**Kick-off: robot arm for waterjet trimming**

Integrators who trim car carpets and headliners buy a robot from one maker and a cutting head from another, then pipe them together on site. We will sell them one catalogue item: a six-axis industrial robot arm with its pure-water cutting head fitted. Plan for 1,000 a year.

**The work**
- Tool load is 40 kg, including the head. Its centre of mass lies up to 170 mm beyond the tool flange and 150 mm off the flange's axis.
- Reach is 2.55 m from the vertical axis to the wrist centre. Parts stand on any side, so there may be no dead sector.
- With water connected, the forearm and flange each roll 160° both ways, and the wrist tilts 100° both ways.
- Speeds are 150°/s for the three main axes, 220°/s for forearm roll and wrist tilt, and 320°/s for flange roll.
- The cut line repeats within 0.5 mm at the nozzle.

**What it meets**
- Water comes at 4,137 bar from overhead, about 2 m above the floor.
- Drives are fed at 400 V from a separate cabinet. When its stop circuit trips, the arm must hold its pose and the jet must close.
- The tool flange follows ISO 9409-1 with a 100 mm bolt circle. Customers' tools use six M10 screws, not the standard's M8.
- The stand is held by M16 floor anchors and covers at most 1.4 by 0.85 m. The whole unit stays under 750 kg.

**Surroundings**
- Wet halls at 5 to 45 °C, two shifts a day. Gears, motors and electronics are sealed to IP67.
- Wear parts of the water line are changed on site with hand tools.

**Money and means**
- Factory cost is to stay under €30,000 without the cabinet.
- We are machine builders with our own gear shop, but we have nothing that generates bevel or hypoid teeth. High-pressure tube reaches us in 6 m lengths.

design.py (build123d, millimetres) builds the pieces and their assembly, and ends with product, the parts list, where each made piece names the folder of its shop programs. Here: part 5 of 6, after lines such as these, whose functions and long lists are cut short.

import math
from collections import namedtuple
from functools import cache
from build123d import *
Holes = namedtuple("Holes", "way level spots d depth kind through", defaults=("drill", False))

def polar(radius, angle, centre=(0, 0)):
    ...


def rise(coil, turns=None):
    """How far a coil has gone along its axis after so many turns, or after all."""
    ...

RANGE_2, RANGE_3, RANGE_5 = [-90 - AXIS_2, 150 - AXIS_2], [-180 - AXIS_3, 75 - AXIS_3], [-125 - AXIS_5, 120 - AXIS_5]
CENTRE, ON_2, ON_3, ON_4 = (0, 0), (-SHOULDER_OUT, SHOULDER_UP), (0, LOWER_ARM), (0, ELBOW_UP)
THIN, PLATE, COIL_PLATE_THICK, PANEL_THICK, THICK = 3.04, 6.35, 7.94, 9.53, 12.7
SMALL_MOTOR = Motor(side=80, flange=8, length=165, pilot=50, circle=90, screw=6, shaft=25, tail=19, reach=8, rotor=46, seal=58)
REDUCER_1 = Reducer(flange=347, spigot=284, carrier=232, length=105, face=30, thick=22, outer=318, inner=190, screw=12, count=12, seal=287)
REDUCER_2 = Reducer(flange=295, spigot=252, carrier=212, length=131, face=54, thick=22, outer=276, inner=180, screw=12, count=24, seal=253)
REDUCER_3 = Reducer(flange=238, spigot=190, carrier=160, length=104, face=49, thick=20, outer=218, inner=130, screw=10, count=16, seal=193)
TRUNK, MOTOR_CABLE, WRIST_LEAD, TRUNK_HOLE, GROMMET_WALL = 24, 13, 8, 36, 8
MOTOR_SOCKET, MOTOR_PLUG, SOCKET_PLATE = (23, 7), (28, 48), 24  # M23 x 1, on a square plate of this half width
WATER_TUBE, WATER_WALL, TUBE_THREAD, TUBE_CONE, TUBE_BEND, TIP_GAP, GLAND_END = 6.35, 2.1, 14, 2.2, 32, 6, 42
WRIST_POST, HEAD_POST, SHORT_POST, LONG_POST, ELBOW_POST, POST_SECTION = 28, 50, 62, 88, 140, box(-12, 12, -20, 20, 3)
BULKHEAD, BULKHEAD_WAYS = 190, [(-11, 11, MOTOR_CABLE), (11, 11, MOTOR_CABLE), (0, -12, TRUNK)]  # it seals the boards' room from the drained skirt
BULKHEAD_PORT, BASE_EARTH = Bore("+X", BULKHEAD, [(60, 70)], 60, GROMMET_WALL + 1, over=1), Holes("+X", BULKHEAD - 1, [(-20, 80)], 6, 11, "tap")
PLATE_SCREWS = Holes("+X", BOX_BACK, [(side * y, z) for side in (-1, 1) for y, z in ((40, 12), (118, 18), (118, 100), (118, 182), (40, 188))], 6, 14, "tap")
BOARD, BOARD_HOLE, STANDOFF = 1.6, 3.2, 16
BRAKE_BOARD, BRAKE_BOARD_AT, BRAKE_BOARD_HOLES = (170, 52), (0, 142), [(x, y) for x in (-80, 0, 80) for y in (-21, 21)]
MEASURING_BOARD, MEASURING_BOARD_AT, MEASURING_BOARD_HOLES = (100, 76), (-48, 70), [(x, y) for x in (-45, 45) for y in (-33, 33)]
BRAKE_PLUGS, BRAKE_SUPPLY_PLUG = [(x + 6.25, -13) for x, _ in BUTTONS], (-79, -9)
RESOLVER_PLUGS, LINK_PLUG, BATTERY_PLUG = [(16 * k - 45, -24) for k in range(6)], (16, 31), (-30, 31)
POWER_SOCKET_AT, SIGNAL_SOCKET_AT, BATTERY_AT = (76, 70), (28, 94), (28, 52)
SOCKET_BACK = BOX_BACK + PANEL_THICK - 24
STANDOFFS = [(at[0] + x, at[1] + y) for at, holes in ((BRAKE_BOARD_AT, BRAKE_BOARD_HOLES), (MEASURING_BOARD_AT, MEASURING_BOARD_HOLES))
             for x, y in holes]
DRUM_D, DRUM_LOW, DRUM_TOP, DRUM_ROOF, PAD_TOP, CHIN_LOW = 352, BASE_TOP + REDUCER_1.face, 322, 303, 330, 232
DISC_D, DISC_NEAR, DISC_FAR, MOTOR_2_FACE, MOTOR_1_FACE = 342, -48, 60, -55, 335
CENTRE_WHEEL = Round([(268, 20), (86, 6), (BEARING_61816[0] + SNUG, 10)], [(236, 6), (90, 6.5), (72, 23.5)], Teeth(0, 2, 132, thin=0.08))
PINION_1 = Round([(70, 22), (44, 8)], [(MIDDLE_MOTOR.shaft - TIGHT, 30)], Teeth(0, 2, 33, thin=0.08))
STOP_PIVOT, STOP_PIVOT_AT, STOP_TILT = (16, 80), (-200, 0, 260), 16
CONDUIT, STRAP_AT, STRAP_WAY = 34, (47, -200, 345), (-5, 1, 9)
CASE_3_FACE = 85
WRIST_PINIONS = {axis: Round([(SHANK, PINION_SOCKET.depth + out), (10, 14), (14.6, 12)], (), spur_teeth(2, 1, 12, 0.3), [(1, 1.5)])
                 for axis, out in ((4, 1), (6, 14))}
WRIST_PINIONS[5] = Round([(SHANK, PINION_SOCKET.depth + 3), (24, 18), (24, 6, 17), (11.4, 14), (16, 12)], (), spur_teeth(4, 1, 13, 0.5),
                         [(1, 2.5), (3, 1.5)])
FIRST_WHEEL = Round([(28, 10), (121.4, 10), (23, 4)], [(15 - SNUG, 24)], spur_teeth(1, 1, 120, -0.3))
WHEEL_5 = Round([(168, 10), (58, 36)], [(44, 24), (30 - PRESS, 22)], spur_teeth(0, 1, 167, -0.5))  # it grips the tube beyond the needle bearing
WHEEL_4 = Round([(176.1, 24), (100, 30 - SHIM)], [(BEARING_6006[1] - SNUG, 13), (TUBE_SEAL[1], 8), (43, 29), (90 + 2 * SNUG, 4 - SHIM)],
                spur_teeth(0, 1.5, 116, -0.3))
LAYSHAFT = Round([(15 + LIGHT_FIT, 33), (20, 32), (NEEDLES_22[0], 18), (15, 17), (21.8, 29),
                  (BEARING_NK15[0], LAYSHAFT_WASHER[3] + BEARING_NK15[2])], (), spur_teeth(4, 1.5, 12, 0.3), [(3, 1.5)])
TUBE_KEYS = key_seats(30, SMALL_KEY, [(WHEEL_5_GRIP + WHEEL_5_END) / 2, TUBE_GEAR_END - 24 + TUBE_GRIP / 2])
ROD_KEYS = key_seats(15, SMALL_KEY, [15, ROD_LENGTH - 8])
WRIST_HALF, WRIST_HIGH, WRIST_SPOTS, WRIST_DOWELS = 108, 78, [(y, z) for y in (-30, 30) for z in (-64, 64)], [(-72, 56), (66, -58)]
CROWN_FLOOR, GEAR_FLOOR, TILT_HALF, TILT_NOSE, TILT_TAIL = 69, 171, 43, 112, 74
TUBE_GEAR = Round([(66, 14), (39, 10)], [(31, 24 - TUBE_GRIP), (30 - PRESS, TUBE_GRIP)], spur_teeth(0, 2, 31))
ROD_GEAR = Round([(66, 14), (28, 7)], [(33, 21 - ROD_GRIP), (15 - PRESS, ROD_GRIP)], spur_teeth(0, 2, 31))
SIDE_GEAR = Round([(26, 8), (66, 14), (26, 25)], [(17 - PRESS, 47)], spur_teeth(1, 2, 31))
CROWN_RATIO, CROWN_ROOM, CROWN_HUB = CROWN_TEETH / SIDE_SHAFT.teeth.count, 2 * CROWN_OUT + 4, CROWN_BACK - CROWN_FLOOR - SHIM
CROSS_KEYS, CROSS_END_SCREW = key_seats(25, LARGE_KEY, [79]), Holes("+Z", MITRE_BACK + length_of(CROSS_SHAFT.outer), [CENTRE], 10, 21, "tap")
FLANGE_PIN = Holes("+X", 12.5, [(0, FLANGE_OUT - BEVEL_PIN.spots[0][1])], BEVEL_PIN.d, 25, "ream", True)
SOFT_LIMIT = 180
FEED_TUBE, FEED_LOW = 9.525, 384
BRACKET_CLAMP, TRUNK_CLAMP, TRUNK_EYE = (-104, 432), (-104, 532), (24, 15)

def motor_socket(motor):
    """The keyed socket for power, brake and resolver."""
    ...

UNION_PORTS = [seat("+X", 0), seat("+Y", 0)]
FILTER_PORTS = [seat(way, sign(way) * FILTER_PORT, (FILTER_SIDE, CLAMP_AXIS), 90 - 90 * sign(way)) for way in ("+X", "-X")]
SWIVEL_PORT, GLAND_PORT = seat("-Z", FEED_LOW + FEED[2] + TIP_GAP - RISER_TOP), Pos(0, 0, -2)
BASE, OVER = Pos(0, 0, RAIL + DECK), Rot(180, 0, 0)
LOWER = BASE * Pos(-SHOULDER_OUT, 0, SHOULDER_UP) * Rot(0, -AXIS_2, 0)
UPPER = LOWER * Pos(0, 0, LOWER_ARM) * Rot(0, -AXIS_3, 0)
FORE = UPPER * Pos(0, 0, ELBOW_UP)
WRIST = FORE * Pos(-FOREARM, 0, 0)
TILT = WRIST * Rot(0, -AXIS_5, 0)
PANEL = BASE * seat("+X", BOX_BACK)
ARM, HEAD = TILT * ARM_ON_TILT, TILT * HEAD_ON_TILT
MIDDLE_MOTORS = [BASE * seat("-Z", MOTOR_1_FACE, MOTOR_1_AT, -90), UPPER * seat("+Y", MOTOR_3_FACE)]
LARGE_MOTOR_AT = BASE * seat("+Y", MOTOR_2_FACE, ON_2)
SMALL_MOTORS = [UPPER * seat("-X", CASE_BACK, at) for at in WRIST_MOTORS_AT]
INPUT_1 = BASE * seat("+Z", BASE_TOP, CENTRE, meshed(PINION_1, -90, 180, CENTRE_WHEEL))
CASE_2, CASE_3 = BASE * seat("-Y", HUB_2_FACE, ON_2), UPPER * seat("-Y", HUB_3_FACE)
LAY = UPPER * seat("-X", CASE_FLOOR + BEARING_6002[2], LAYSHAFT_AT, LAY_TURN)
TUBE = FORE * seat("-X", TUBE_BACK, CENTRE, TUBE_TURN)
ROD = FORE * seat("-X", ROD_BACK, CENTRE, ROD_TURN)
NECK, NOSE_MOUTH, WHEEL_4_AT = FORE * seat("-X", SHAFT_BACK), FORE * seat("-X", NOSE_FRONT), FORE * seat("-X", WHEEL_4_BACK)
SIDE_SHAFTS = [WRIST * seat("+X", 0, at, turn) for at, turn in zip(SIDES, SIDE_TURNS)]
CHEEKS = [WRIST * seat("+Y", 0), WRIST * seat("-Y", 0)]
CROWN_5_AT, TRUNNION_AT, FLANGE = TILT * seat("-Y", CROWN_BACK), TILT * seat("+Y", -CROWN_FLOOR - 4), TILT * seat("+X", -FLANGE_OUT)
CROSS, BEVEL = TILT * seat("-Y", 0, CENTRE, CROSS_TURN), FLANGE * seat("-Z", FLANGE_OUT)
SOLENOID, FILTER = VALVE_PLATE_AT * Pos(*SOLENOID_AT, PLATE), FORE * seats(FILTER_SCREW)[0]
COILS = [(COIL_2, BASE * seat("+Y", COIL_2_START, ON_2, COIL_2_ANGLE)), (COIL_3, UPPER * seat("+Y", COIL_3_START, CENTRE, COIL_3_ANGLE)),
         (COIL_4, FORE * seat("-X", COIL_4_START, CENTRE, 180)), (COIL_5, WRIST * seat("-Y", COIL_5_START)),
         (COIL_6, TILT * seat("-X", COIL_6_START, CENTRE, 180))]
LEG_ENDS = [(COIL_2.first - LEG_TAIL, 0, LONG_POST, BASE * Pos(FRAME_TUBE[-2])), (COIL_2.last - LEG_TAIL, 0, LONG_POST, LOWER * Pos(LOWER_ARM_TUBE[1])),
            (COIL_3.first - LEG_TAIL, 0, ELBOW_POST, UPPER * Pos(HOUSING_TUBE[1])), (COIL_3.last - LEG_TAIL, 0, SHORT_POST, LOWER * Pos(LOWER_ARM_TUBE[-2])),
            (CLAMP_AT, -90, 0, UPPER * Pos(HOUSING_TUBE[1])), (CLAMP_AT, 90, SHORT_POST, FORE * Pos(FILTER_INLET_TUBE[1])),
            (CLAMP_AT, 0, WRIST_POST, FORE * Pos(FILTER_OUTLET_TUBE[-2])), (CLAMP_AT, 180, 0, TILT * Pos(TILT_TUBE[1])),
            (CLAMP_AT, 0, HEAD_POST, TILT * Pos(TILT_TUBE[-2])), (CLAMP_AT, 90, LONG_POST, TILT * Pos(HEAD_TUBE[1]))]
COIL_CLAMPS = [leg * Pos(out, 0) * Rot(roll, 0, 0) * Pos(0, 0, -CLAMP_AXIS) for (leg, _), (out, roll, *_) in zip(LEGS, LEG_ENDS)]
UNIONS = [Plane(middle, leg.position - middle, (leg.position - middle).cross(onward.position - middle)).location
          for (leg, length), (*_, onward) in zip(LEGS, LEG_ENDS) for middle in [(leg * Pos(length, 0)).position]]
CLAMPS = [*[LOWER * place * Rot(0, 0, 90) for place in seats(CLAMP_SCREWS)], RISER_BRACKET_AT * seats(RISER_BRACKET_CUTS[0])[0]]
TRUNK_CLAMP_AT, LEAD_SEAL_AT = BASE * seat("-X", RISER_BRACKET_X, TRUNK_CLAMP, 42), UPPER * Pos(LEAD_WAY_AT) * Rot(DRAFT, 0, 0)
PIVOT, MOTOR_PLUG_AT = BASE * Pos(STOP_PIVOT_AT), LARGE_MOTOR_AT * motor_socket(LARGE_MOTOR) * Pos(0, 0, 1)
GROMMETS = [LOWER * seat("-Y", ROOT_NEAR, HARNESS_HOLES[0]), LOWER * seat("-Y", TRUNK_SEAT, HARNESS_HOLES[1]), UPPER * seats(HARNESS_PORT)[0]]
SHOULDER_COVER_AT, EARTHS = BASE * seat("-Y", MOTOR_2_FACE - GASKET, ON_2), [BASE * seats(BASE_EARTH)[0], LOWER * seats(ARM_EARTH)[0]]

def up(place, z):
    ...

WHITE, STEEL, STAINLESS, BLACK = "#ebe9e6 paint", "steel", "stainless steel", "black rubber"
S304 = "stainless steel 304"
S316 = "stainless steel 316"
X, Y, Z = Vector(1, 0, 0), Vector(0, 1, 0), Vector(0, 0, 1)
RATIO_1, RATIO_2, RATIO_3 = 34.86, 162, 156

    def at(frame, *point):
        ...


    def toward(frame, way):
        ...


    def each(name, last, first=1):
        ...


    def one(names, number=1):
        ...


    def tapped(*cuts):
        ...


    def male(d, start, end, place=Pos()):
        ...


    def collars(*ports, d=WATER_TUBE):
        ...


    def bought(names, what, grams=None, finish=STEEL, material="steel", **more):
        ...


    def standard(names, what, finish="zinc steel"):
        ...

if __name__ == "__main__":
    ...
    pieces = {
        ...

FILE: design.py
        **bought("Motor cable grommet", "split cable grommet, hole 36, bore 28", None, BLACK, "rubber NBR"),
        **bought("Bulkhead grommet", "split sealing grommet with strain relief, hole 60, cables 13, 13 and 24", None, BLACK, "rubber NBR"),
        **bought("Button boot", "sealing boot for a 7 mm plunger, hole 12", None, BLACK, "silicone"),
        **bought("Motor plug", "sealed hybrid motor plug M23, 630 V 30 A, with brake and resolver contacts", 110, "nickel", "brass",
                 threads=tapped(Holes("-Z", 0, [CENTRE], MOTOR_SOCKET[0], MOTOR_SOCKET[1] - 1, "tap"))),
        **bought("Mouth bush", "push-in cable protection bush for a 60 bore", None, "black plastic", "PA6"),
        **bought("Trunk clamp", "rubber-lined P-clip 24, DIN 3016", 30, STAINLESS, S304),
        **bought("Conduit strap", "cable tie 4.8 x 200", None, "white plastic", "PA6", flexible=True),
        **bought("Earth terminal", "toothed ring terminal M6, angled", None, "tin", "copper"),
        **bought("Needle seal", "high-pressure stem seal 2 x 5 x 6 with back-up ring, 4137 bar", None, "red rubber", "TPU"),
        **bought("Valve seat", "high-pressure needle seat 1.2, 4137 bar", None, STAINLESS, "stainless steel 420"),
        **bought("Damper", "polyurethane end stop buffer 76 x 40 x 20 with steel bush and back plate", 90, BLACK, "TPU"),
        **bought("Rear buffer", "polyurethane end stop buffer 60 x 80, 92 Shore A, with steel back plate", 340, "#d9d2bd rubber", "TPU"),
        **bought("Filling plug, Wrist side plug", "screw plug M10 with sealing ring", None, "zinc steel", threads=male(10, 0, -12)),
        **bought("Axis 1 drain plug", "screw plug M20 x 1.5 with sealing ring", None, "zinc steel", threads=male(20, 0, -12)),
        **bought("Axis 2 filling plug", "screw plug M14 x 1.5 with sealing ring", None, "zinc steel", threads=male(14, 0, -12)),
        **bought("Axis 3 oil plug", "screw plug M10 with sealing ring", None, "blackened steel", threads=male(10, 0, -12)),
        **bought("Axis 1 oil plug", "screw plug M20 x 1.5 with sealing ring", None, "blackened steel", threads=male(20, 0, -12)),
        **bought("Axis 2 oil plug, Wrist oil plug", "screw plug M14 x 1.5 with sealing ring", None, "blackened steel", threads=male(14, 0, -12)),
        **bought("Relief valve", "gearbox pressure relief vent M10", None, "brass", "brass", threads=male(10, 0, -10)),
        **bought("Air coupling", "air elbow with M16 x 1.5 port and mounting stud", 480, "brass", "brass", threads=male(16, 0, -16)),
        **bought("Standoff", "hexagon standoff M3 x 16, male and female", None, "brass", "brass",
                 threads=male(3, 0, -4.5) + tapped(Holes("+Z", STANDOFF, [CENTRE], 3, 9, "tap"))),
        **bought("Brake release button", "tactile push button switch 12 x 12, 24 V 50 mA, board mounting, with long plunger", 3, "black plastic", "PA6"),
        **bought("Backup battery", "lithium backup battery pack 7.2 V 2.6 Ah with protection, lead and plug", 50, "blue plastic", "ABS"),
        **bought("Power socket", "keyed modular heavy-duty connector size 10B, 500 V: 9 poles 40 A, 12 poles 10 A and earth", 190,
                 "grey paint", "aluminium"),
        **bought("Signal socket", "keyed circular connector M23, 19 poles, 60 V 8 A", 50, "nickel", "brass", threads=male(20, 0, -14)),
        **bought("Tube clamp", "split tube clamp 6.35, body", None, "aluminium", "aluminium"),
        **bought("Tube clamp cap", "split tube clamp 6.35, cap", None, "aluminium", "aluminium"),
        **bought("Coil clamp", "split tube clamp 6.35 for two screws, body", None, "aluminium", "aluminium"),
        **bought("Coil clamp cap", "split tube clamp 6.35 for two screws, cap", None, "aluminium", "aluminium"),
        **bought("Union", "high-pressure elbow union 1/4 inch with cone seats and anti-vibration glands, 4137 bar", None, STAINLESS, S316,
                 threads=collars(*UNION_PORTS)),
        **bought("Inline filter", "high-pressure inline filter 1/4 inch, 4137 bar", None, STAINLESS, S316, threads=collars(*FILTER_PORTS)),
        **bought("Feed swivel", "high-pressure swivel 3/8 inch with clamp skirt, 4137 bar", None, STAINLESS, S316,
                 threads=collars(SWIVEL_PORT, d=FEED_TUBE)),
        **bought("Feed coupling", "high-pressure coupling 3/8 to 1/4 inch, 4137 bar", None, STAINLESS, S316,
                 threads=collars(Pos(), d=FEED_TUBE) + collars(OVER)),
        **bought("Inlet gland", "high-pressure adapter M14 x 1.5 to 1/4 inch with gland, 4137 bar", None, STAINLESS, S316,
                 threads=male(14, 0, -14) + collars(GLAND_PORT)),
        **bought("Riser collar", "slit clamp collar 40", None, STAINLESS, S304),
        **bought("Head nut", "thin hexagon nut M30 x 1.5", None, STAINLESS, S304, threads=tapped(Holes("+Z", 12, [CENTRE], 30, 12, "tap"))),
        **bought("Solenoid valve", "3/2 solenoid air valve 24 V 5 W", 260, "brass", "brass"),
        **bought("Solenoid coil", "3/2 solenoid air valve 24 V 5 W", 140, "black plastic", "PA6"),
        **bought("Valve actuator", "pneumatic cylinder, bore 70, 6 bar, spring closed, with valve needle", 700, "black paint", "aluminium",
                 threads=male(20, 0, 10)),
        **bought("Valve needle", "pneumatic cylinder, bore 70, 6 bar, spring closed, with valve needle", 130, STAINLESS, "stainless steel 420"),
        **bought("Orifice", "sapphire orifice 0.30 in its mount", None, STAINLESS, S316),
        **bought("Layshaft key, Drive tube key, Drive rod key, Pinion shaft key", "parallel key DIN 6885 A 5 x 5 x 12"),
        **bought("Cross shaft key", "parallel key DIN 6885 A 8 x 7 x 14"),
        **{f"{name} circlip": {"bought": f"circlip DIN 471 {d}", "finish": "blackened steel", "material": "spring steel", "flexible": True}
           for name, d in (("Drive rod", 15), ("Drive tube", 30))},
        **bought("Thrust washer", "plain thrust washer 15 x 28 x 2", None, "bronze", "phosphor bronze"),
        **bought("Socket nut", "lock nut M20 x 1.5", None, "nickel", "brass", threads=tapped(Holes("+Z", 3, [CENTRE], 20, 3, "tap"))),
        **bought("Cover bush", "flanged compression limiter for M6, 8.5 x 5", None, "zinc steel"),
        **bought("Preload washer", "large washer ISO 7093 for M8"),
        **bought("Cross shaft washer", "countersunk shaft end washer 34 x 7 for M10"),
        **{f"{name} shim": {"bought": f"hardened shim ring {size}, picked from a set of 0.4 to 1.6", "finish": STEEL, "material": "steel"}
           for name, size in (("Preload", "90 x 98"), ("Rod", "15 x 22"), ("Mesh", "25 x 32"), ("Flange", "20 x 26"))},
        **standard("Foot washer", "ISO7089 M16"),
        **standard("Wrist washer", "ISO7089 M10"),
        **standard("Stop pin pivot", "ISO2338 16x80", STEEL),
        **standard("Bevel gear pin", "ISO2338 8x40", STEEL),
        **standard("Nose dowel, Layshaft bracket dowel, Forearm dowel, Wrist dowel, Tool dowel", "ISO2338 8x20", STEEL),
        **standard("Crown gear dowel", "ISO2338 6x16", STEEL),
        **standard("Foot bolt", "ISO4762 M16x60"),
        # The screws of the reducers, gears, forearm, wrist and tool are class 12.9; in aluminium M10 is tightened to 30 kN, M8 to 19 kN
        **standard("Carrier 1 screw, Case 1 screw, Case 2 screw, Carrier 2 screw", "ISO4762 M12x40"),
        **standard("Motor 2 screw, Carrier 3 screw", "ISO4762 M10x35"),
        **standard("Case 3 screw", "ISO4762 M10x45"),
        **standard("Wrist screw", "ISO4762 M10x55"),
        **standard("Layshaft bracket screw", "ISO4762 M10x80 with thread lock"),
        **standard("Cross shaft screw", "ISO10642 M10x25 with thread lock"),
        **standard("Forearm screw", "ISO4762 M8x30"),
        **standard("Tool screw", "ISO4762 M10x30"),
        **standard("Motor 1 screw, Motor 3 screw, Riser bracket screw", "ISO4762 M8x25"),
        **standard("Damper screw", "ISO4762 M8x20 with thread lock"),
        **standard("Input gear screw, Preload screw", "ISO4762 M8x25 with thread lock"),
        **standard("Axis 4 gear screw", "ISO4762 M8x65 with thread lock"),
        **standard("Nose screw", "ISO4762 M8x40"),
        **standard("Earth screw, Calibration hole screw", "ISO4762 M6x10"),
        **standard("Shoulder cover screw, Elbow cover screw, Rear cover screw", "ISO4762 M6x16"),
        **standard("Hood screw, Hub cover screw, Valve plate screw, Trunk clamp screw", "ISO4762 M6x16 with thread lock"),
        **standard("Connector plate screw, Small motor screw, Retainer screw", "ISO4762 M6x20"),
        **standard("Centre gear screw, Wrist cover screw, Coil plate screw", "ISO4762 M6x20 with thread lock"),
        **standard("Tube clamp screw, Filter screw, Coil clamp screw, Solenoid screw", "ISO4762 M6x35 with thread lock"),
        **standard("Wrist post screw", "ISO4762 M6x70 with thread lock"),
        **standard("Head post screw", "ISO4762 M6x90 with thread lock"),
        **standard("Short post screw", "ISO4762 M6x100 with thread lock"),
        **standard("Long post screw", "ISO4762 M6x130 with thread lock"),
        **standard("Elbow post stud", "ROD M6x190 with thread lock"),
        **standard("Elbow post nut", "ISO4032 M6 with thread lock"),
        **standard("Socket screw", "ISO4762 M4x10"),
        **standard("Crown gear screw, Trunnion screw", "ISO4762 M6x40 with thread lock"),
        **standard("Bearing plate screw", "ISO4762 M4x12 with thread lock"),
        **standard("Board screw, Battery screw", "ISO4762 M3x8"),
    }

    def still(size, number):
        return one(f"{size} motor stator, {size} motor brake, {size} motor resolver, {size} motor O-ring", number)

    def anchor(number):
        """The post, clamp, cap and screws of a coil's leg."""
        under = [length for _, _, length, _ in LEG_ENDS[:number]]
        name = {0: "Coil clamp", WRIST_POST: "Wrist post", HEAD_POST: "Head post", SHORT_POST: "Short post", LONG_POST: "Long post",
                ELBOW_POST: "Elbow post"}[under[-1]]
        k = under.count(under[-1])
        fastener = f"{name} {'stud' if under[-1] == ELBOW_POST else 'screw'}"
        return one(name, k) * bool(under[-1]) + one("Coil clamp, Coil clamp cap", number) + each(fastener, 2 * k, 2 * k - 1)

    def unions(*numbers):
        return [copy for number in numbers for copy in (f"Union-{number}", *anchor(number))]

    def clamps(*numbers):
        return [copy for number in numbers for copy in one("Tube clamp, Tube clamp cap, Tube clamp screw", number)]

    bodies = {
        "base": ["Base-1"],
        "frame": [*one("Frame, Reducer 1 case, Reducer 1 O-ring, Axis 1 seal, Stop pin pivot, Stop post, Relief valve, Air coupling, Reducer 2 case, Reducer 2 O-ring, Shoulder gasket, Shoulder cover"),
                  *one("Riser bracket, Riser socket, Riser, Feed swivel, Feed tube, Feed coupling"), *each("Riser collar", 2),
                  *each("Riser bracket screw", 4), *clamps(4), *unions(1), *still("Middle", 1), *still("Large", 1),
                  *one("Frame tube, Shoulder coil, Trunk clamp, Trunk clamp screw, Motor cable grommet, Motor plug, Filling plug, Centre gear bearing outer"),
                  *each("Case 1 screw", REDUCER_1.count), *each("Case 2 screw", REDUCER_2.count), *one("Damper, Damper screw, Rear buffer"), "Damper screw-4",
                  *each("Axis 1 oil plug", 2), *one("Axis 1 drain plug, Axis 2 oil plug, Axis 2 filling plug, Conduit strap"),
                  *each("Motor 1 screw", 4), *each("Motor 2 screw", 4), *each("Shoulder cover screw", 4), *each("Cover bush", 12, 9)],
        "stop pin": ["Stop pin-1"],
        "centre gear": [*one("Centre gear, Centre gear bearing inner, Reducer 1 input"), *each("Centre gear screw", 6)],
        "rotor 1": one("Middle motor rotor, Axis 1 pinion"),
        "rotor 2": one("Large motor rotor, Reducer 2 input, Input gear screw"),
        "lower arm": [*one("Lower arm, Reducer 2 carrier, Reducer 3 carrier, Shoulder hub cover, Elbow hub cover"),
                      *each("Carrier 2 screw", REDUCER_2.count), *each("Carrier 3 screw", REDUCER_3.count),
                      *each("Hub cover screw", 12), *each("Window plug", 2), *clamps(1, 2, 3), *unions(2, 4), *each("Trunk grommet", 2),
                      *one("Lower arm tube, Elbow coil"), *one("Earth terminal, Earth screw", 2)],
        "arm housing": [*one("Arm housing, Reducer 3 case, Reducer 3 O-ring, Elbow gasket, Elbow cover, Rear gasket, Rear cover, Gear case nose, Bearing retainer, Axis 4 seal"),
                        *one("Valve plate, Solenoid valve, Solenoid coil, Forearm coil, Wrist oil plug, Housing tube, Face O-ring"), *unions(3, 5),
                        "Trunk grommet-3", *each("Axis 3 oil plug", 2), *each("Valve plate screw", 3), *each("Solenoid screw", 2),
                        *still("Middle", 2),
                        *still("Small", 1), *still("Small", 2), *still("Small", 3), *each("Case 3 screw", REDUCER_3.count), *each("Motor 3 screw", 4),
                        *each("Small motor screw", 12),
                        *each("Elbow cover screw", 4), *each("Rear cover screw", 4), *each("Damper", 3, 2), *each("Damper screw", 3, 2),
                        *one("Layshaft bearing outer, Nose needle bearing, Layshaft thrust washer, Layshaft bracket, Layshaft needle bearing, Lead seal"),
                        *each("Layshaft bracket dowel", 2), *each("Layshaft bracket screw", 2), *each("Elbow post nut", 2),
                        *each("Cover bush", 8), *each("Nose dowel", 2), *each("Nose screw", 6), *each("Axis 4 bearing outer", 2),
                        *each("Retainer screw", 8)],
        "rotor 3": ["Middle motor rotor-2", "Reducer 3 input-1", "Input gear screw-2"],
        **{f"rotor {axis}": [f"Small motor rotor-{axis - 3}", f"Axis {axis} pinion-1"] for axis in (4, 5, 6)},
        "layshaft": one("Layshaft, Layshaft key, First stage gear, Layshaft bearing inner"),
        "forearm": [*one("Forearm, Tubular shaft, Axis 4 gear, Preload shim, Wrist housing, Wrist O-ring, Bearing plate, Inline filter, Filter screw, Wrist coil"),
                    *unions(6, 7), *one("Filter inlet tube, Filter outlet tube"), *each("Wrist washer", 4), *each("Wrist side plug", 2),
                    *each("Axis 4 gear screw", 8), *each("Axis 4 bearing inner", 2), *each("Forearm dowel", 2),
                    *each("Forearm screw", 8), *each("Drive tube bearing outer", 2),
                    *each("Wrist dowel", 2), *each("Wrist screw", 4), *each("Pinion needle bearing", 2), *each("Pinion bearing outer", 2),
                    *each("Bearing plate screw", 4), *each("Axis 5 seal", 2),
                    *each("Axis 5 bearing outer", 2), *each("Wrist gasket", 2), *each("Wrist cover", 2), *each("Wrist cover screw", 12),
                    "Wrist oil plug-2", "Face O-ring-2", *each("Drive tube seal", 2)],
        "gear 5": ["Axis 5 gear-1"], "gear 6": ["First stage gear-2"], "crown gear 6": ["Axis 6 crown gear-1"], "bevel gear 6": ["Bevel gear-1"],
        "drive tube": [*one("Drive tube, Tube gear"), *each("Drive tube key", 2), *each("Drive tube circlip", 3),
                       *each("Drive tube bearing inner", 2), *each("Drive rod needle bearing", 2)],
        "drive rod": [*one("Drive rod, Rod gear, Rod shim"), *each("Drive rod key", 2), *each("Drive rod circlip", 2), *each("Thrust washer", 2)],
        **{f"pinion shaft {axis}": one("Pinion shaft, Pinion shaft key, Pinion bearing inner, Side gear", axis - 4) for axis in (5, 6)},
        "tilt housing": [*one("Tilt housing, Axis 5 crown gear, Crown gear dowel, Trunnion, Axis 6 seal, Axis 6 front bearing outer, Axis 6 rear bearing outer, End cap, Coil plate"),
                         *unions(8, 9), *one("Tilt tube, Head coil"), *each("Preload shim", 3, 2),
                         *each("Axis 5 bearing inner", 2), *each("Crown gear screw", 6), *each("Trunnion screw", 6),
                         *each("Cross shaft bearing outer", 2), *each("Coil plate screw", 2)],
        "cross shaft": [*one("Cross shaft, Cone spacer, Cross shaft key, Cross shaft washer, Cross shaft screw"), *each("Mesh shim", 2),
                        *each("Cross shaft bearing inner", 2)],
        "flange": [*one("Tool flange, Bevel gear pin, Axis 6 front bearing inner, Axis 6 rear bearing inner, Preload washer, Preload screw, Head adapter, Tool dowel, Head arm, Head tube"),
                   *one("Valve body, Head nut, Valve actuator, Needle seal, Valve seat, Inlet gland, Nozzle tube, Orifice, Nozzle nut, Flange shim"), *unions(10), *each("Tool screw", 6)],
        "needle": ["Valve needle-1"],
    }

    # Dowels (m6 in H7) and keys (P9 seats) are drawn at their nominal sizes, and the seals' lips as they lie on their tracks
    # Flange sealant closes the faces of the nose, the axis 4 gear (round each screw too), the axis 5 crown gear, the trunnion and the hub covers
    joins = [
        *[["Platform deck-1", rail_copy, "weld"] for rail_copy in each("Long rail", 2) + each("Cross rail", 3) + each("Anchor sleeve", 4)],
        *[[a, b, "weld"] for a in each("Long rail", 2) for b in each("Cross rail", 3)],
        *[["Riser socket-1", other, "weld"] for other in ("Riser bracket-1", *each("Riser collar", 2))],  # the collars opposite their slits only
        [*one("Head adapter, Head arm"), "weld"],
        [*one("Lead seal, Arm housing"), "glue"],  # bedded in adhesive sealant on the cast skin
        *[["Connector plate-1", boot, "press"] for boot in each("Button boot", 6)],
        *[["Brake release board-1", button, "solder"] for button in each("Brake release button", 6)],
        *[["Riser-1", other, "clamp"] for other in (*each("Riser collar", 2), "Feed swivel-1")],
        *[[*one(pair), "press"] for pair in (
            "Cable tube, Base", "Axis 1 seal, Frame", "Axis 1 pinion, Middle motor rotor", "First stage gear, Layshaft",
            "Tube gear, Drive tube", "Rod gear, Drive rod", "Axis 4 seal, Bearing retainer", "Drive tube seal, Forearm",
            "Drive tube bearing outer, Axis 4 gear",
            "Bevel gear pin, Tool flange", "Cross shaft key, Cross shaft", "Stop pin pivot, Frame", "Mouth bush, Cable tube",
            "Centre gear bearing inner, Centre gear", "Layshaft bearing inner, Layshaft",
            "Nose needle bearing, Gear case nose", "Layshaft needle bearing, Layshaft bracket", "Centre gear bearing outer, Frame",
            "Axis 6 seal, Tilt housing", "End cap, Tilt housing", "Axis 6 front bearing outer, Tilt housing",
            "Axis 6 rear bearing outer, Tilt housing",
            "Axis 6 front bearing inner, Tool flange", "Tool dowel, Head adapter", "Crown gear dowel, Axis 5 crown gear", "Bulkhead grommet, Base",
            "Motor cable grommet, Shoulder cover", "Needle seal, Valve body")],
        *[[a, b, "press"] for a, b in (("Drive tube bearing outer-2", "Forearm-1"), ("Drive tube seal-2", "Axis 4 gear-1"),
                                       ("Trunk grommet-3", "Arm housing-1"))],
        *[[*bodies[f"rotor {axis}"], "press"] for axis in (4, 5, 6)],  # all four pinions are shrunk, not pushed, onto their motors
        *[[*one(pair, number), "press"] for pair in ("Side gear, Pinion shaft", "Pinion bearing inner, Pinion shaft") for number in (1, 2)],
        *[[copy, f"{host}-1", "press"] for name, host in (
            ("Window plug", "Lower arm"), ("Trunk grommet", "Lower arm"), ("Axis 4 bearing inner", "Tubular shaft"),
            ("Axis 4 bearing outer", "Gear case nose"), ("Drive tube bearing inner", "Drive tube"), ("Drive rod needle bearing", "Drive tube"),
            ("Forearm dowel", "Tubular shaft"), ("Layshaft bracket dowel", "Gear case nose"),
            ("Nose dowel", "Gear case nose"), ("Wrist dowel", "Forearm"), ("Pinion needle bearing", "Wrist housing"),
            ("Axis 5 seal", "Wrist housing"), ("Axis 5 bearing outer", "Wrist housing"), ("Cross shaft bearing outer", "Trunnion"),
            ("Drive tube key", "Drive tube"), ("Drive rod key", "Drive rod")) for copy in each(name, 2)],
        ["Axis 5 bearing inner-1", "Axis 5 crown gear-1", "press"], ["Axis 5 bearing inner-2", "Trunnion-1", "press"],
    ]

    def hinge(name, on, moves, frame, axis, limits=None, **more):
        return {"name": name, "type": "hinge", "on": on, "moves": moves, "at": at(frame, 0, 0, 0), "axis": toward(frame, axis),
                **({"range": limits} if limits else {}), **more}

    def pose(*angles, valve):
        return {**{f"axis {axis}": angle for axis, angle in enumerate(angles, 1)}, "valve": valve}

    def spindle(name, on, frame, axis=Z):
        return hinge(name, on, name, frame, axis)

    def mesh(follows, drive, ratio, between):
        return {"follows": follows, "drive": drive, "ratio": ratio, "between": between}

    def spur(driver, follower):
        return -driver.teeth.count / follower.teeth.count

    def drive(axis, size, number, rated, peak, speed, **more):
        return {"joint": f"axis {axis}", "by": one(f"{size} motor stator, {size} motor rotor", number), "rated": rated, "peak": peak, "speed": speed,
                "brake": True, **more}

    def put(copies, frame=None, way=Z, travel=60):
        return {"put": [copies] if isinstance(copies, str) else copies, **({"from": toward(frame, way), "travel": travel} if frame else {})}

    def stack(frame, way, travel, *layers):
        """One step for each layer, all from the same side."""
        return [put(layer, frame, way, travel) for layer in layers]

    def aside(name, steps, frame, way, travel, *before):
        """A group that is built on the bench and then put on."""
        return [{"group": name, "steps": steps}, lay(f"@{name}", frame, way * travel, *before) if before else put(f"@{name}", frame, way, travel)]

    def rings(name, number=1):
        return one(f"{name} inner, {name} outer", number)

    def motor_steps(axis, size, number, place, *pinion):
        parts = one(f"{size} motor stator, {size} motor rotor, {size} motor brake, {size} motor resolver", number)
        return aside(f"motor {axis}", [put(parts), *stack(place, Z, 80, f"{size} motor O-ring-{number}", *pinion)], place, -Z, 320)

    def reducer_steps(axis, place, *more):
        return aside(f"reducer {axis}", [put(one(f"Reducer {axis} case, Reducer {axis} carrier") + ["Reducer 1 input-1"] * (axis == 1)),
                                         *stack(place, Z, 140, f"Reducer {axis} O-ring-1", *more)], place, -Z, 220)

    def along(copy, number, way, *before):
        """A tube goes into a union, or a union onto a tube: x is the union's port for the coil, and y that for the bent tube."""
        return {"put": [copy], "path": [toward(UNIONS[number - 1], way * (GLAND_END - 4)), *before]}

    def lay(copy, frame, *moves):
        return {"put": [copy], "path": [toward(frame, move) for move in moves]}

    def seat_steps(number):
        return stack(COIL_CLAMPS[number - 1], Z, 30, *anchor(number)[:-3])

    def slide_under(number, way=Y):
        *under, clamp = anchor(number)[:-3]
        return [put(clamp, COIL_CLAMPS[number - 1], -Z, 5), *stack(COIL_CLAMPS[number - 1], way, 44, *under)]

    def cap_steps(number):
        place, (cap, *bolts) = COIL_CLAMPS[number - 1], anchor(number)[-3:]
        return [lay(cap, place, 5 * Z, 26 * Y), put(bolts, place, Z, LEG_ENDS[number - 1][2] + 44)]

    def close_clamp(number):
        return stack(CLAMPS[number - 1], Z, 36, *clamps(number)[1:])

    turret = [
        put("Frame-1"), put("Axis 1 seal-1", BASE, -Z, 170),
        *reducer_steps(1, BASE, "Centre gear-1", each("Centre gear screw", 6), rings("Centre gear bearing")),
        put("Stop pin-1", BASE, -Z), put("Stop pin pivot-1", BASE, -X, 110),
        *stack(BASE, -Z, 360, each("Case 1 screw", REDUCER_1.count), "Carrier O-ring-1", "Base-1",
               each("Carrier 1 screw", REDUCER_1.count), "Cable tube-1"), put(one("Mouth bush, Calibration hole screw"), BASE, Z, 20),
    ]

    panel = [
        put("Connector plate-1"), *stack(PANEL, -Z, 70, each("Standoff", len(STANDOFFS)), "Backup battery-1", each("Battery screw", 2),
                                         "Measurement board-1"),
        *aside("brake release unit", [put("Brake release board-1"), put(each("Brake release button", 6), PANEL)], PANEL, -Z, 90),
        put(each("Board screw", len(STANDOFFS)), PANEL, -Z), *stack(PANEL, Z, 60, one("Power socket, Signal socket"), each("Socket screw", 4),
                each("Button boot", 6)), put("Socket nut-1", PANEL, -Z),
    ]
    # Cups and cones of the tapered bearings come apart: each is pressed onto its own seat, so no force goes through the rollers
    upper_arm = [
        put("Tubular shaft-1"), put(each("Forearm dowel", 2), FORE, -X),
        *aside("sealed forearm", [put("Forearm-1"), put("Face O-ring-2", FORE, X), put("Drive tube seal-1", FORE, -X)], FORE, -X, 40),
        *stack(FORE, X, 34, *each("Forearm screw", 8)),
        *aside("retainer", [put("Bearing retainer-1"), put("Axis 4 seal-1", FORE, -X)], FORE, X, 130),
        put("Axis 4 bearing inner-1", FORE, X, 130),
        *aside("nose", [put("Gear case nose-1"), put("Axis 4 bearing outer-1", FORE, -X),
                        *stack(FORE, X, 60, "Axis 4 bearing outer-2", "Nose needle bearing-1", "Layshaft thrust washer-1",
                               each("Layshaft bracket dowel", 2)), put("Face O-ring-1", FORE, -X)], FORE, X, 130),
        *stack(FORE, -X, 30, *each("Retainer screw", 8)),
        *stack(FORE, X, 80, "Axis 4 bearing inner-2", "Preload shim-1", "Axis 4 gear-1", each("Axis 4 gear screw", 8), "Drive tube seal-2",
               rings("Drive tube bearing")),
        *aside("layshaft bracket", [put("Layshaft bracket-1"), put("Layshaft needle bearing-1", FORE, X)], FORE, X, 40),
        put(each("Layshaft bracket screw", 2), FORE, X, 90),
        *aside("outer shaft", [put("Drive tube-1"), put("Drive rod needle bearing-1", TUBE, -Z), put("Drive rod needle bearing-2", TUBE),
                               put(rings("Drive tube bearing", 2), TUBE), put("Drive tube key-2", TUBE, X), put("Tube gear-1", TUBE)], TUBE, Z, 1020),
        *stack(TUBE, -Z, 70, "Drive tube circlip-3", "Drive tube circlip-2"), put("Drive tube key-1", TUBE, X, 20),
        *stack(TUBE, -Z, 60, "Axis 5 gear-1", "Drive tube circlip-1"),
        *aside("inner shaft", [put("Drive rod-1"), put("Thrust washer-2", ROD), put("Drive rod key-2", ROD, X), put("Rod gear-1", ROD)],
               ROD, Z, 1040),
        *stack(ROD, -Z, 60, "Thrust washer-1", "Rod shim-1", "Drive rod circlip-2"), put("Drive rod key-1", ROD, X, 20),
        *stack(ROD, -Z, 60, "First stage gear-2", "Drive rod circlip-1"),
        *aside("layshaft", [put("Layshaft-1"), put("Layshaft key-1", LAY, X), *stack(LAY, -Z, 60, "First stage gear-1", rings("Layshaft bearing"))],
               LAY, -Z, 160),
        put(each("Nose dowel", 2), FORE, X),
    ]
    tilt_unit = [
        put("Tilt housing-1"), put("Axis 6 front bearing outer-1", FLANGE, -Z), put("Axis 6 rear bearing outer-1", FLANGE),
        *aside("flange shaft", [put("Tool flange-1"), *stack(FLANGE, Z, 180, "Axis 6 seal-1", "Axis 6 front bearing inner-1", "Bevel gear-1"),
                                put("Bevel gear pin-1", FLANGE, X)], FLANGE, -Z, 200),
        *stack(FLANGE, Z, 60, "Flange shim-1", "Axis 6 rear bearing inner-1", "Preload washer-1", "Preload screw-1", "End cap-1"),
    ]
    # Each bearing of axis 5 is pressed onto its journal on the bench, and then into its cheek by its outer ring
    cross_unit = [
        put("Cross shaft-1"), *stack(CROSS, Z, 80, "Mesh shim-1", "Cross shaft bearing inner-1", "Cone spacer-1"),
        *aside("trunnion", [put("Trunnion-1"), put("Cross shaft bearing outer-2", CROSS),
                            *stack(CROSS, -Z, 60, "Cross shaft bearing outer-1", "Preload shim-3", rings("Axis 5 bearing", 2))], CROSS, Z, 80),
        *stack(CROSS, Z, 80, "Cross shaft bearing inner-2", "Mesh shim-2"), lay("Cross shaft key-1", CROSS, 6 * X, 30 * Z),
    ]
    wrist = [
        put("Wrist housing-1"),
        *stack(WRIST, X, 170, each("Pinion needle bearing", 2)),
        *[step for k, place in enumerate(SIDE_SHAFTS, 1)
          for step in aside(f"side shaft {k}", [put(f"Pinion shaft-{k}"), put(rings("Pinion bearing", k), place, Z, 80),
                                                put(f"Pinion shaft key-{k}", place, X)], place, Z, 170)],
        *stack(WRIST, X, 70, "Bearing plate-1", each("Bearing plate screw", 4), each("Side gear", 2)),
        *[put(f"Axis 5 seal-{k}", place) for k, place in enumerate(CHEEKS, 1)],
        *aside("tilt unit", tilt_unit, TILT, -X, 200),
        *aside("crown gear", [put("Axis 5 crown gear-1"), put(["Crown gear dowel-1", "Preload shim-2"], CROWN_5_AT),
                              put(rings("Axis 5 bearing"), CROWN_5_AT)], WRIST, Y, 70),
        put(each("Crown gear screw", 6), WRIST, Y, 70),
        *aside("cross unit", cross_unit, WRIST, -Y, 90), *stack(WRIST, -Y, 70, each("Trunnion screw", 6), "Axis 6 crown gear-1",
                "Cross shaft washer-1", "Cross shaft screw-1", each("Wrist side plug", 2)),
        *[step for k, place in enumerate(CHEEKS, 1) for step in stack(place, Z, 40, f"Wrist gasket-{k}", f"Wrist cover-{k}",
                each("Wrist cover screw", 6 * k, 6 * k - 5))],
    ]
    robot = [
        *turret,
        *stack(BASE, Z, 90, one("Relief valve, Stop post"), "Rear buffer-1", "Damper screw-4"),
        *reducer_steps(2, CASE_2), *stack(BASE, Y, 60, each("Case 2 screw", REDUCER_2.count), "Damper-1", "Damper screw-1", "Axis 1 oil plug-2"),
        *motor_steps(2, "Large", 1, LARGE_MOTOR_AT, "Reducer 2 input-1", "Input gear screw-1"),
        *stack(BASE, -Y, 240, each("Motor 2 screw", 4), one("Axis 1 oil plug, Axis 1 drain plug, Axis 2 oil plug, Axis 2 filling plug, Air coupling"),
               "Filling plug-1", "Shoulder gasket-1", "Shoulder cover-1",
               each("Cover bush", 12, 9), each("Shoulder cover screw", 4)), *stack(BASE, X, 30, "Motor cable grommet-1", "Motor plug-1"),
        *stack(BASE, Y, 170, "Lower arm-1", each("Carrier 2 screw", REDUCER_2.count)), put("Trunk grommet-2", GROMMETS[1], Z, 20),
        *aside("elbow", [put("Arm housing-1"), *reducer_steps(3, CASE_3), *stack(UPPER, Y, 60, each("Case 3 screw", REDUCER_3.count), "Damper-3",
                "Damper screw-3"), *stack(UPPER, -Z, 40, "Damper-2", "Damper screw-2")], UPPER, -Y, 100),
        *stack(BASE, Y, 170, each("Carrier 3 screw", REDUCER_3.count), "Earth terminal-2", "Earth screw-2",
               one("Shoulder hub cover, Elbow hub cover"), each("Hub cover screw", 12)),
        put(each("Axis 3 oil plug", 2), UPPER, -Y, 160), *motor_steps(3, "Middle", 2, MIDDLE_MOTORS[1], "Reducer 3 input-1", "Input gear screw-2"),
        put(each("Motor 3 screw", 4), UPPER, -Y, 260), put("Trunk grommet-1", GROMMETS[0], Z, 20), put("Trunk grommet-3", GROMMETS[2], Z, 20),
        *aside("upper arm", upper_arm, FORE, -X, 150), *stack(FORE, -X, 60, *each("Nose screw", 6), ["Wrist O-ring-1", *each("Wrist dowel", 2)]),
        # The water line is built up from the lower arm, down to the riser and out to the head
        *stack(LOWER, X, 30, each("Tube clamp", 3), "Lower arm tube-1"), *close_clamp(1), *close_clamp(2), *close_clamp(3),
        along("Union-2", 2, -Y), along("Shoulder coil-1", 2, X), along("Union-1", 1, -X), along("Frame tube-1", 1, Y, [40, 0, 0], [0, 0, 130], [300, 0, 0]),
        *motor_steps(1, "Middle", 1, MIDDLE_MOTORS[0], "Axis 1 pinion-1"), put(each("Motor 1 screw", 4), BASE, Z, 260),
        along("Union-4", 4, -Y), along("Elbow coil-1", 4, X), along("Union-3", 3, -X), along("Housing tube-1", 3, Y),
        *[step for number in (1, 2, 3, 4) for step in slide_under(number) + cap_steps(number)], put(each("Elbow post nut", 2), COIL_CLAMPS[2]),
        along("Union-5", 5, -Y), lay("Forearm coil-1", FORE, 38 * Z, -60 * X, -38 * Z, -740 * X), *slide_under(5),
        put("Valve plate-1", UPPER, X), put(each("Valve plate screw", 3), UPPER, -Y), *cap_steps(5), *slide_under(6, X), *cap_steps(6),
        along("Union-6", 6, -X), along("Filter inlet tube-1", 6, Y), put("Inline filter-1", FORE, -X, 40), put("Filter screw-1", FORE, -Y),
        *aside("wrist", wrist, FORE, -X, 60),
        *[lay(copy, FORE, -60 * X, 2 * z * Z) for k, (_, z) in enumerate(WRIST_SPOTS, 1) for copy in one("Wrist washer, Wrist screw", k)],
        put("Lead seal-1", UPPER, Z, 20),
        *[step for k, place in enumerate(SMALL_MOTORS, 1) for step in motor_steps(k + 3, "Small", k, place, f"Axis {k + 3} pinion-1")],
        *stack(UPPER, X, 300, each("Small motor screw", 12), "Rear gasket-1", "Rear cover-1", each("Cover bush", 8, 5), each("Rear cover screw", 4)),
        *stack(UPPER, -Y, 140, each("Window plug", 2), "Elbow gasket-1", "Elbow cover-1", each("Cover bush", 4), each("Elbow cover screw", 4)),
        put(each("Wrist oil plug", 2), UPPER, Y, 20),
        *stack(PANEL, Z, 130, one("Bulkhead grommet, Earth terminal"), "Earth screw-1", "Plate O-ring-1"),
        *aside("connector panel", panel, PANEL, Z, 80), put(each("Connector plate screw", len(PLATE_SCREWS.spots)), PANEL), put("Connector hood-1", PANEL, Z, 120),
        put(each("Hood screw", 2), BASE, Z, 20),
        *aside("riser bracket", [put("Riser bracket-1"), put("Riser socket-1", BASE, -X), put("Riser collar-1", BASE, -X),
                                 put("Riser collar-2", BASE), *stack(BASE, -X, 40, "Trunk clamp-1", "Trunk clamp screw-1")], BASE, Z, 40,
               -61 * X, 400 * Z),
        put(each("Riser bracket screw", 4), BASE, Z, 30), lay("Tube clamp-4", BASE, -56 * Y, -40 * X, 300 * Z), *close_clamp(4),
        *aside("riser", [put("Riser-1"), put("Feed swivel-1", BASE), put("Feed tube-1", BASE, -Z, 1400), put("Feed coupling-1", BASE, -Z)],
               BASE, Z, 420),
        *stack(UPPER, -Y, 50, one("Solenoid valve, Solenoid coil"), each("Solenoid screw", 2)),
        put("Filter outlet tube-1", FORE, -X, 38), along("Union-7", 7, -Y), *seat_steps(7), lay("Wrist coil-1", WRIST, 38 * Z, -100 * Y), *cap_steps(7),
        along("Union-8", 8, -X), along("Tilt tube-1", 8, Y), along("Union-9", 9, -Y, toward(TILT, -120 * Z)), *slide_under(8),
        put("Coil plate-1", TILT, -Y, 200), put(each("Coil plate screw", 2), TILT, -X, 30), *cap_steps(8),
        *aside("head bracket", [put("Head adapter-1"), put("Head arm-1", TILT, -X), put("Tool dowel-1", TILT, X)], TILT, -X, 30),
        *stack(TILT, -X, 300, *each("Tool screw", 6)),
        *seat_steps(9), *seat_steps(10), lay("Head coil-1", TILT, 38 * Z, -420 * X), *cap_steps(9), *cap_steps(10),
        *aside("cutting valve", [put("Valve body-1"), put("Needle seal-1", HEAD, -Z), put(one("Valve actuator, Valve needle"), HEAD, -Z, 70),
                                 put("Inlet gland-1", HEAD, -X)], HEAD, -Z, 60),
        *stack(HEAD, Z, 50, "Head nut-1", "Valve seat-1", "Nozzle tube-1"),
        *aside("nozzle", [put("Nozzle nut-1"), put("Orifice-1", HEAD, -Z)], HEAD, Z, 40),
        *aside("head tube", [put("Union-10"), along("Head tube-1", 10, Y)], TILT, Y, 40),
    ]
    order = [
        put(each("Cross rail", 3) + each("Anchor sleeve", 4)), *stack(BASE, Z, 100, each("Long rail", 2), "Platform deck-1", each("Guide sleeve", 2)),
        *aside("robot", robot, BASE, Z, 40), *stack(BASE, Z, 70, *each("Foot washer", 6), *each("Foot bolt", 6)),
        {"put": ["Conduit strap-1"], "in_place": "tied"},
    ]

    def cable(d, finish, *runs):
        """Each run is a body, its frame, and points in that frame."""
        return {"d": d, "finish": finish, "through": [[body, at(frame, *point)] for body, frame, *points in runs for point in points]}

    def through_axis_1(way, socket_z, x, y, *bend):
        """From the power socket through the bulkhead and up the cable tube, where it twists."""
        across, high = (middle + off for middle, off in zip(BULKHEAD_PORT.spots[0], BULKHEAD_WAYS[way]))
        return ("base", BASE, (SOCKET_BACK, POWER_SOCKET_AT[0], socket_z), *[(out, across, high) for out in (215, 195, 175, 155)], *bend, (x, y, 118),
                (x, y, 200), (x, y, 342))

    def on_panel(board_at, plug, deep=40):
        """Out of a plug on a board's back."""
        return ("base", PANEL * Pos(*board_at), (*plug, -STANDOFF - BOARD), (*plug, -deep))

    def into(body, place, size):
        return (body, place * motor_socket(size), (0, 0, 32), (0, 0, 7))

    def to_wrist_motor(k, *behind):
        """From the trunk round motor 3 and under the rear cover."""
        y = 12 * k - 68
        way = (10, -50, -82), (38, y, -74), (84, y, -36), (82, y, 56), (20, y, 78), (-20, y, 86), (-32, y, 110), (-31, y, 130), (-8, y, 147)
        return cable(WRIST_LEAD, BLACK, ("arm housing", UPPER, *way, (60, y + 2 * k, 148), *behind),
                     into("arm housing", SMALL_MOTORS[k], SMALL_MOTOR))

    def gripped(body, number):
        return (body, GROMMETS[number - 1], *[(0, 0, z) for z in (28, 6, -14, -28)])

    def backward(run):
        return (*run[:2], *run[:1:-1])

    def beside(body, size, place, turns=None, out=6):
        """Tied along the outside of a coil, or its inside."""
        return (body, place, *[(*polar(size.radius + out, 30 * k), rise(size, k / 12)) for k in range(1, round(12 * (turns or size.turns)))])

    # Supply, from the cabinet: six servo outputs of 400 V (motor 1 and 3: 9 A, 27 A peak; motor 2: 16 A, 38 A peak; motors 4 to 6: 3 A, 9 A peak) and earth
    # on the power socket, motors 1 to 3 on its 40 A poles. The signal socket has four circuits, each with its own return:
    # the controller's 24 V 6 A brake release output; 24 V 0.5 A and the serial link for the measurement board;
    # and the controller's switched 24 V 0.5 A jet output, whose pair runs through the trunk straight to the solenoid valve.
    # Each motor has one hybrid cable with its phases, earth, brake pair and resolver pairs; motors 3 to 6, the solenoid and its air share a trunk as far as the arm housing.
    # The motors' earths bond the frame and the arm housing; the cabinet fuses each supply. The cores and plugs of a cable are drawn as one lead
    # Behind the power socket the brake pairs branch to the brake release board and the resolver pairs to the measurement board, which has the battery.
    # The cabinet's two-channel stop circuit cuts the drives, the release output and the jet output, so that the brakes and the cutting valve close.
    cables = [
        # Motors 1 and 2, the trunk, motors 3 to 6, the solenoid, and the conduit with the air supply
        # The trunk has loops of 790 and 605, which wrap round reducers 2 and 3 at the far ends of their ranges in bends of three diameters
        cable(MOTOR_CABLE, BLACK, through_axis_1(0, 72, 14, -14, (90, 14, 76), (44, -8, 78), (21, -13, 94)),
              ("frame", BASE, (18, -30, 380), (22, -110, 424), (44, -166, 444), (110, -136, 500), (158, -110, 538), (165, -62, 542))),
        cable(MOTOR_CABLE, BLACK, through_axis_1(1, 87, -6, -18, (100, 48, 66), (52, 2, 60), (14, -16, 72), (-2, -18, 94)),
              ("frame", BASE, (-2, -40, 385), (10, -130, 432), (18, -200, 466), (-8, -230, 490)),
              ("frame", MOTOR_PLUG_AT, (0, 0, MOTOR_PLUG[1] + 20), (0, 0, MOTOR_PLUG[1]))),
        cable(TRUNK, "#c9c6c4 rubber", through_axis_1(2, 54, 2, 12, (105, 52, 42), (50, 32, 40), (12, 17, 72)),
              ("frame", BASE, (12, 12, 400), (24, -20, 480)),
              ("frame", TRUNK_CLAMP_AT, *[(TRUNK_EYE[0], y, TRUNK_EYE[1]) for y in (30, 10, -10, -30)]),
              ("frame", BASE, (26, -176, 653), (18, -194, 737), (14, -167, 817), (11, -101, 869), (-6, -22, 853), (-32, 4, 780), (-44, 1, 696),
               (-46, 42, 650)),
              gripped("lower arm", 1), ("lower arm", LOWER, (80, 198, 194), (68, 218, 250), (30, 205, 500), (-24, 226, 845), (-52, 222, 944)),
              backward(gripped("lower arm", 2)),
              ("arm housing", UPPER, (-157, 53, -18), (-199, 5, -92), (-193, -17, -186), (-117, -34, -241), (-27, -46, -213)),
              gripped("arm housing", 3)),
        cable(10, BLACK, ("arm housing", UPPER, (10, -50, -82), (40, -90, -70), (92, -140, -24), (104, -190, -2), (62, -212, 0))),
        to_wrist_motor(0, (125, -68, 149), (152, -67, 174)), to_wrist_motor(1, (118, -50, 150), (158, -30, 182), (166, 8, 232)),
        to_wrist_motor(2, (114, -34, 149), (146, -8, 167), (158, 34, 175)),
        cable(4, "grey rubber", ("arm housing", UPPER, (10, -50, -140), (-62, -72, -136), (-134, -100, -64), (-138, -128, 30), (-160, -150, 120)),
              ("arm housing", SOLENOID, (45, -48, 21))),
        cable(CONDUIT, BLACK, ("frame", BASE, (212, -112, 254), (170, -160, 256), (116, -190, 269), (64, -202, 320), STRAP_AT, (28, -192, 392), (34, -182, 436))),
        # Air: from the conduit into the trunk, and from the trunk to the solenoid valve
        cable(6, "blue plastic", ("frame", BASE, (34, -182, 436), (32, -150, 468), (30, -80, 470), (24, -22, 480))),
        cable(6, "blue plastic", ("arm housing", UPPER, (10, -50, -146), (-64, -66, -140), (-139, -95, -66), (-146, -124, 32), (-198, -146, 120)),
              ("arm housing", SOLENOID, (0, -50, 13), (0, -24, 13))),
        # Earth: from the power socket to the base, and from the trunk to the lower arm
        cable(4, "#9acd32 plastic", ("base", BASE, (SOCKET_BACK, 64, 92), (250, 40, 90), (226, 0, 82)), ("base", EARTHS[0], (8, 0, 24), (8, 0, 12))),
        cable(4, "#9acd32 plastic", ("lower arm", LOWER, (-24, 226, 845), (0, 215, 960), (8, 205, 1060)),
              ("lower arm", EARTHS[1], (8, 0, 30), (8, 0, 12))),
        # Brake pairs, resolver pairs, the jet's pair into the trunk, the boards' supplies and the battery's twin lead
        *[cable(3, BLACK, on_panel(BRAKE_BOARD_AT, plug, 32), ("base", PANEL, (plug[0], 104, -56), (40 + plug[0] / 3, 92, -78)),
                ("base", BASE, (206, 60, 60))) for plug in BRAKE_PLUGS],
        *[cable(4, "grey rubber", on_panel(MEASURING_BOARD_AT, plug), ("base", BASE, (215, plug[0] / 2 - 20, 48), (204, 54, 56)))
          for plug in RESOLVER_PLUGS],
        cable(4, "grey rubber", ("base", PANEL, (*SIGNAL_SOCKET_AT, PANEL_THICK - 14), (*SIGNAL_SOCKET_AT, -30), (44, 78, -66)), ("base", BASE, (206, 58, 60))),
        cable(5, BLACK, on_panel(BRAKE_BOARD_AT, BRAKE_SUPPLY_PLUG, 30),
              ("base", PANEL, (-50, 112, -44), (10, 98, -42), (*SIGNAL_SOCKET_AT, PANEL_THICK - 14))),
        cable(4, "grey rubber", on_panel(MEASURING_BOARD_AT, LINK_PLUG, 28), ("base", PANEL, (6, 92, -36), (*SIGNAL_SOCKET_AT, PANEL_THICK - 14))),
        cable(3, "red rubber", on_panel(MEASURING_BOARD_AT, BATTERY_PLUG, 28),
              ("base", PANEL, (-40, 74, -40), (BATTERY_AT[0] - 17, BATTERY_AT[1], -40))),
        # Air: from the solenoid valve along the three coils to the actuator
        cable(4, "#e6dcb4 plastic", ("arm housing", SOLENOID, (-34, 0, 13), (-56, 2, 14)), beside("arm housing", *COILS[2]),
              ("forearm", FORE, (-536, -150, -24), (-580, -112, 20), (-700, -66, 46), (-900, -60, 46), (-1030, -116, 40)),
              ("forearm", WRIST, (186, -130, 24), (160, -141, 16), (142, -148, 38)), beside("forearm", *COILS[3], 4.2),
              ("forearm", WRIST, (84, -221, 126), (10, -226, 150), (-68, -229, 150), (-138, -231, 106)),
              ("tilt housing", TILT, (-92, -204, 150), (-140, -180, 100), (-154, -158, 44), (-164, -134, 16), (-178, -108, 24)),
              beside("tilt housing", *COILS[4], out=-6),
              ("flange", TILT, (-406, -32, 112), (-416, -20, 152), (-432, 0, 196)), ("flange", HEAD, (0, 0, -110), (0, 0, -84))),
    ]

    # The wrist's axes are coupled: each of these gears meshes in one link, and sits on a shaft that the following links carry round.
    keyed_gears = [("gear 5", "arm housing", "drive tube", up(TUBE, TUBE_KEYS.spots[0][1]), TUBE_KEYS),
                   ("gear 6", "arm housing", "drive rod", up(ROD, ROD_KEYS.spots[0][1]), ROD_KEYS),
                   ("crown gear 6", "forearm", "cross shaft", up(CROSS, CROSS_KEYS.spots[0][1]), CROSS_KEYS),
                   ("bevel gear 6", "tilt housing", "flange", up(FLANGE, FLANGE_PIN.spots[0][1]), FLANGE_PIN)]

    product = {
        "name": "Six-axis industrial robot arm, 40 kg at 2.55 m, with waterjet cutting head",
        "yearly": 1000,
        "pieces": pieces,
        "bodies": bodies,
        "joins": joins,
        "joints": [
            hinge("axis 1", "base", "frame", up(BASE, DRUM_LOW), Z, [-180, 180]),
            hinge("stop pin", "frame", "stop pin", PIVOT, X, [-STOP_TILT, STOP_TILT]),
            # The ranges are the bare arm's; the drives of axes 4 and 6 carry the soft limits that go with their coils
            hinge("axis 2", "frame", "lower arm", LOWER * Pos(0, DISC_FAR), -Y, RANGE_2, flexes="Shoulder coil-1"),
            hinge("axis 3", "lower arm", "arm housing", UPPER * Pos(0, CASE_3_FACE), -Y, RANGE_3, flexes="Elbow coil-1"),
            hinge("axis 4", "arm housing", "forearm", NECK, Z, [-400, 400], flexes="Forearm coil-1"),
            hinge("axis 5", "forearm", "tilt housing", WRIST, -Y, RANGE_5, flexes="Wrist coil-1"),
            hinge("axis 6", "tilt housing", "flange", TILT, -X, [-400, 400], flexes="Head coil-1"),
            {"name": "valve", "type": "slide", "on": "flange", "moves": "needle", "at": at(HEAD, 0, 0, 0), "axis": toward(HEAD, -Z), "range": [0, 2]},
            spindle("centre gear", "frame", INPUT_1), spindle("rotor 1", "frame", MIDDLE_MOTORS[0], -Z),
            spindle("rotor 2", "frame", LARGE_MOTOR_AT, -Z), spindle("rotor 3", "arm housing", MIDDLE_MOTORS[1]),
            *[spindle(f"rotor {axis}", "arm housing", place) for axis, place in enumerate(SMALL_MOTORS, 4)],
            spindle("layshaft", "arm housing", LAY), spindle("drive tube", "forearm", TUBE), spindle("drive rod", "forearm", ROD),
            spindle("cross shaft", "tilt housing", CROSS),
            *[spindle(f"pinion shaft {axis}", "forearm", up(place, GEAR_FLOOR), -Z) for axis, place in enumerate(SIDE_SHAFTS, 5)],
            *[spindle(name, on, place) for name, on, _, place, _ in keyed_gears],
        ],
        "loops": [{"between": [name, shaft], "at": at(place, keyseats.level, 0, 0), "axis": toward(place, Z)}
                  for name, _, shaft, place, keyseats in keyed_gears],
        "couples": [
            {**mesh("centre gear", "axis 1", RATIO_1, one("Reducer 1 input, Reducer 1 carrier")), "unit": True},
            mesh("rotor 1", "centre gear", spur(CENTRE_WHEEL, PINION_1), one("Axis 1 pinion, Centre gear")),
            {**mesh("rotor 2", "axis 2", RATIO_2, one("Reducer 2 input, Reducer 2 carrier")), "unit": True},
            {**mesh("rotor 3", "axis 3", RATIO_3, one("Reducer 3 input, Reducer 3 carrier")), "unit": True},
            mesh("layshaft", "axis 4", spur(WHEEL_4, LAYSHAFT), one("Layshaft, Axis 4 gear")),
            mesh("rotor 4", "layshaft", spur(FIRST_WHEEL, WRIST_PINIONS[4]), one("Axis 4 pinion, First stage gear")),
            mesh("pinion shaft 5", "axis 5", -CROWN_RATIO, one("Pinion shaft, Axis 5 crown gear")),
            mesh("drive tube", "pinion shaft 5", spur(SIDE_GEAR, TUBE_GEAR), one("Tube gear, Side gear")),
            mesh("rotor 5", "gear 5", spur(WHEEL_5, WRIST_PINIONS[5]), one("Axis 5 pinion, Axis 5 gear")),
            mesh("cross shaft", "bevel gear 6", 1, one("Cross shaft, Bevel gear")),
            mesh("pinion shaft 6", "crown gear 6", CROWN_RATIO, ["Pinion shaft-2", "Axis 6 crown gear-1"]),
            mesh("drive rod", "pinion shaft 6", spur(SIDE_GEAR, ROD_GEAR), ["Rod gear-1", "Side gear-2"]),
            mesh("rotor 6", "gear 6", spur(FIRST_WHEEL, WRIST_PINIONS[6]), ["Axis 6 pinion-1", "First stage gear-2"]),
        ],
        "followers": [{"joint": "stop pin", "between": one("Stop pin, Base"), "pushed": True}],
        "stops": [*[{"joint": "stop pin", "at": side * STOP_TILT, "between": one("Stop pin, Frame")} for side in (1, -1)],
                  {"joint": "valve", "at": 0, "between": one("Valve needle, Valve seat")},
                  {"joint": "valve", "at": 2, "between": one("Valve needle, Valve actuator")}],
        # Ratings: the least of motor x ratio x 0.85 and what the gearing bears. Motor 6 turns with axis 4 as well
        "drives": [
            drive(1, "Middle", 1, 1650, 4400, 175), drive(2, "Large", 1, 3580, 8200, 175), drive(3, "Middle", 2, 1600, 4000, 175),
            drive(4, "Small", 1, 260, 600, 250, soft_limits=[-SOFT_LIMIT, SOFT_LIMIT]), drive(5, "Small", 2, 180, 450, 250, **{"with": "axis 4"}),
            drive(6, "Small", 3, 90, 220, 360, soft_limits=[-SOFT_LIMIT, SOFT_LIMIT], **{"with": "axis 5"}),
            {"joint": "valve", "by": one("Valve actuator, Valve needle"), "rated": 500, "peak": 500, "speed": 50},
        ],
        # The cutting head counts toward the payload
        "tools": [{"on": "Tool flange-1", "at": at(FLANGE, 0, 0, 0), "payload_kg": 40}],
        "cables": cables,
        "order": order,
        "show": [
            {"move": pose(-20, 30, -45, 0, -85, 0, valve=0), "seconds": 1.3},
            {"move": pose(-35, 48, -42, 20, -97, -15, valve=2), "seconds": 0.9},
            {"move": pose(0, 62, -64, 0, -88, 0, valve=2), "seconds": 1.1, "steady": True},
            {"move": pose(40, 48, -42, -35, -100, 30, valve=2), "seconds": 1.1, "steady": True},
            {"move": pose(20, 30, -40, 0, -70, 70, valve=0), "seconds": 1},
            {"move": pose(0, 0, 0, 0, 0, 0, valve=0), "seconds": 1.1},
        ],
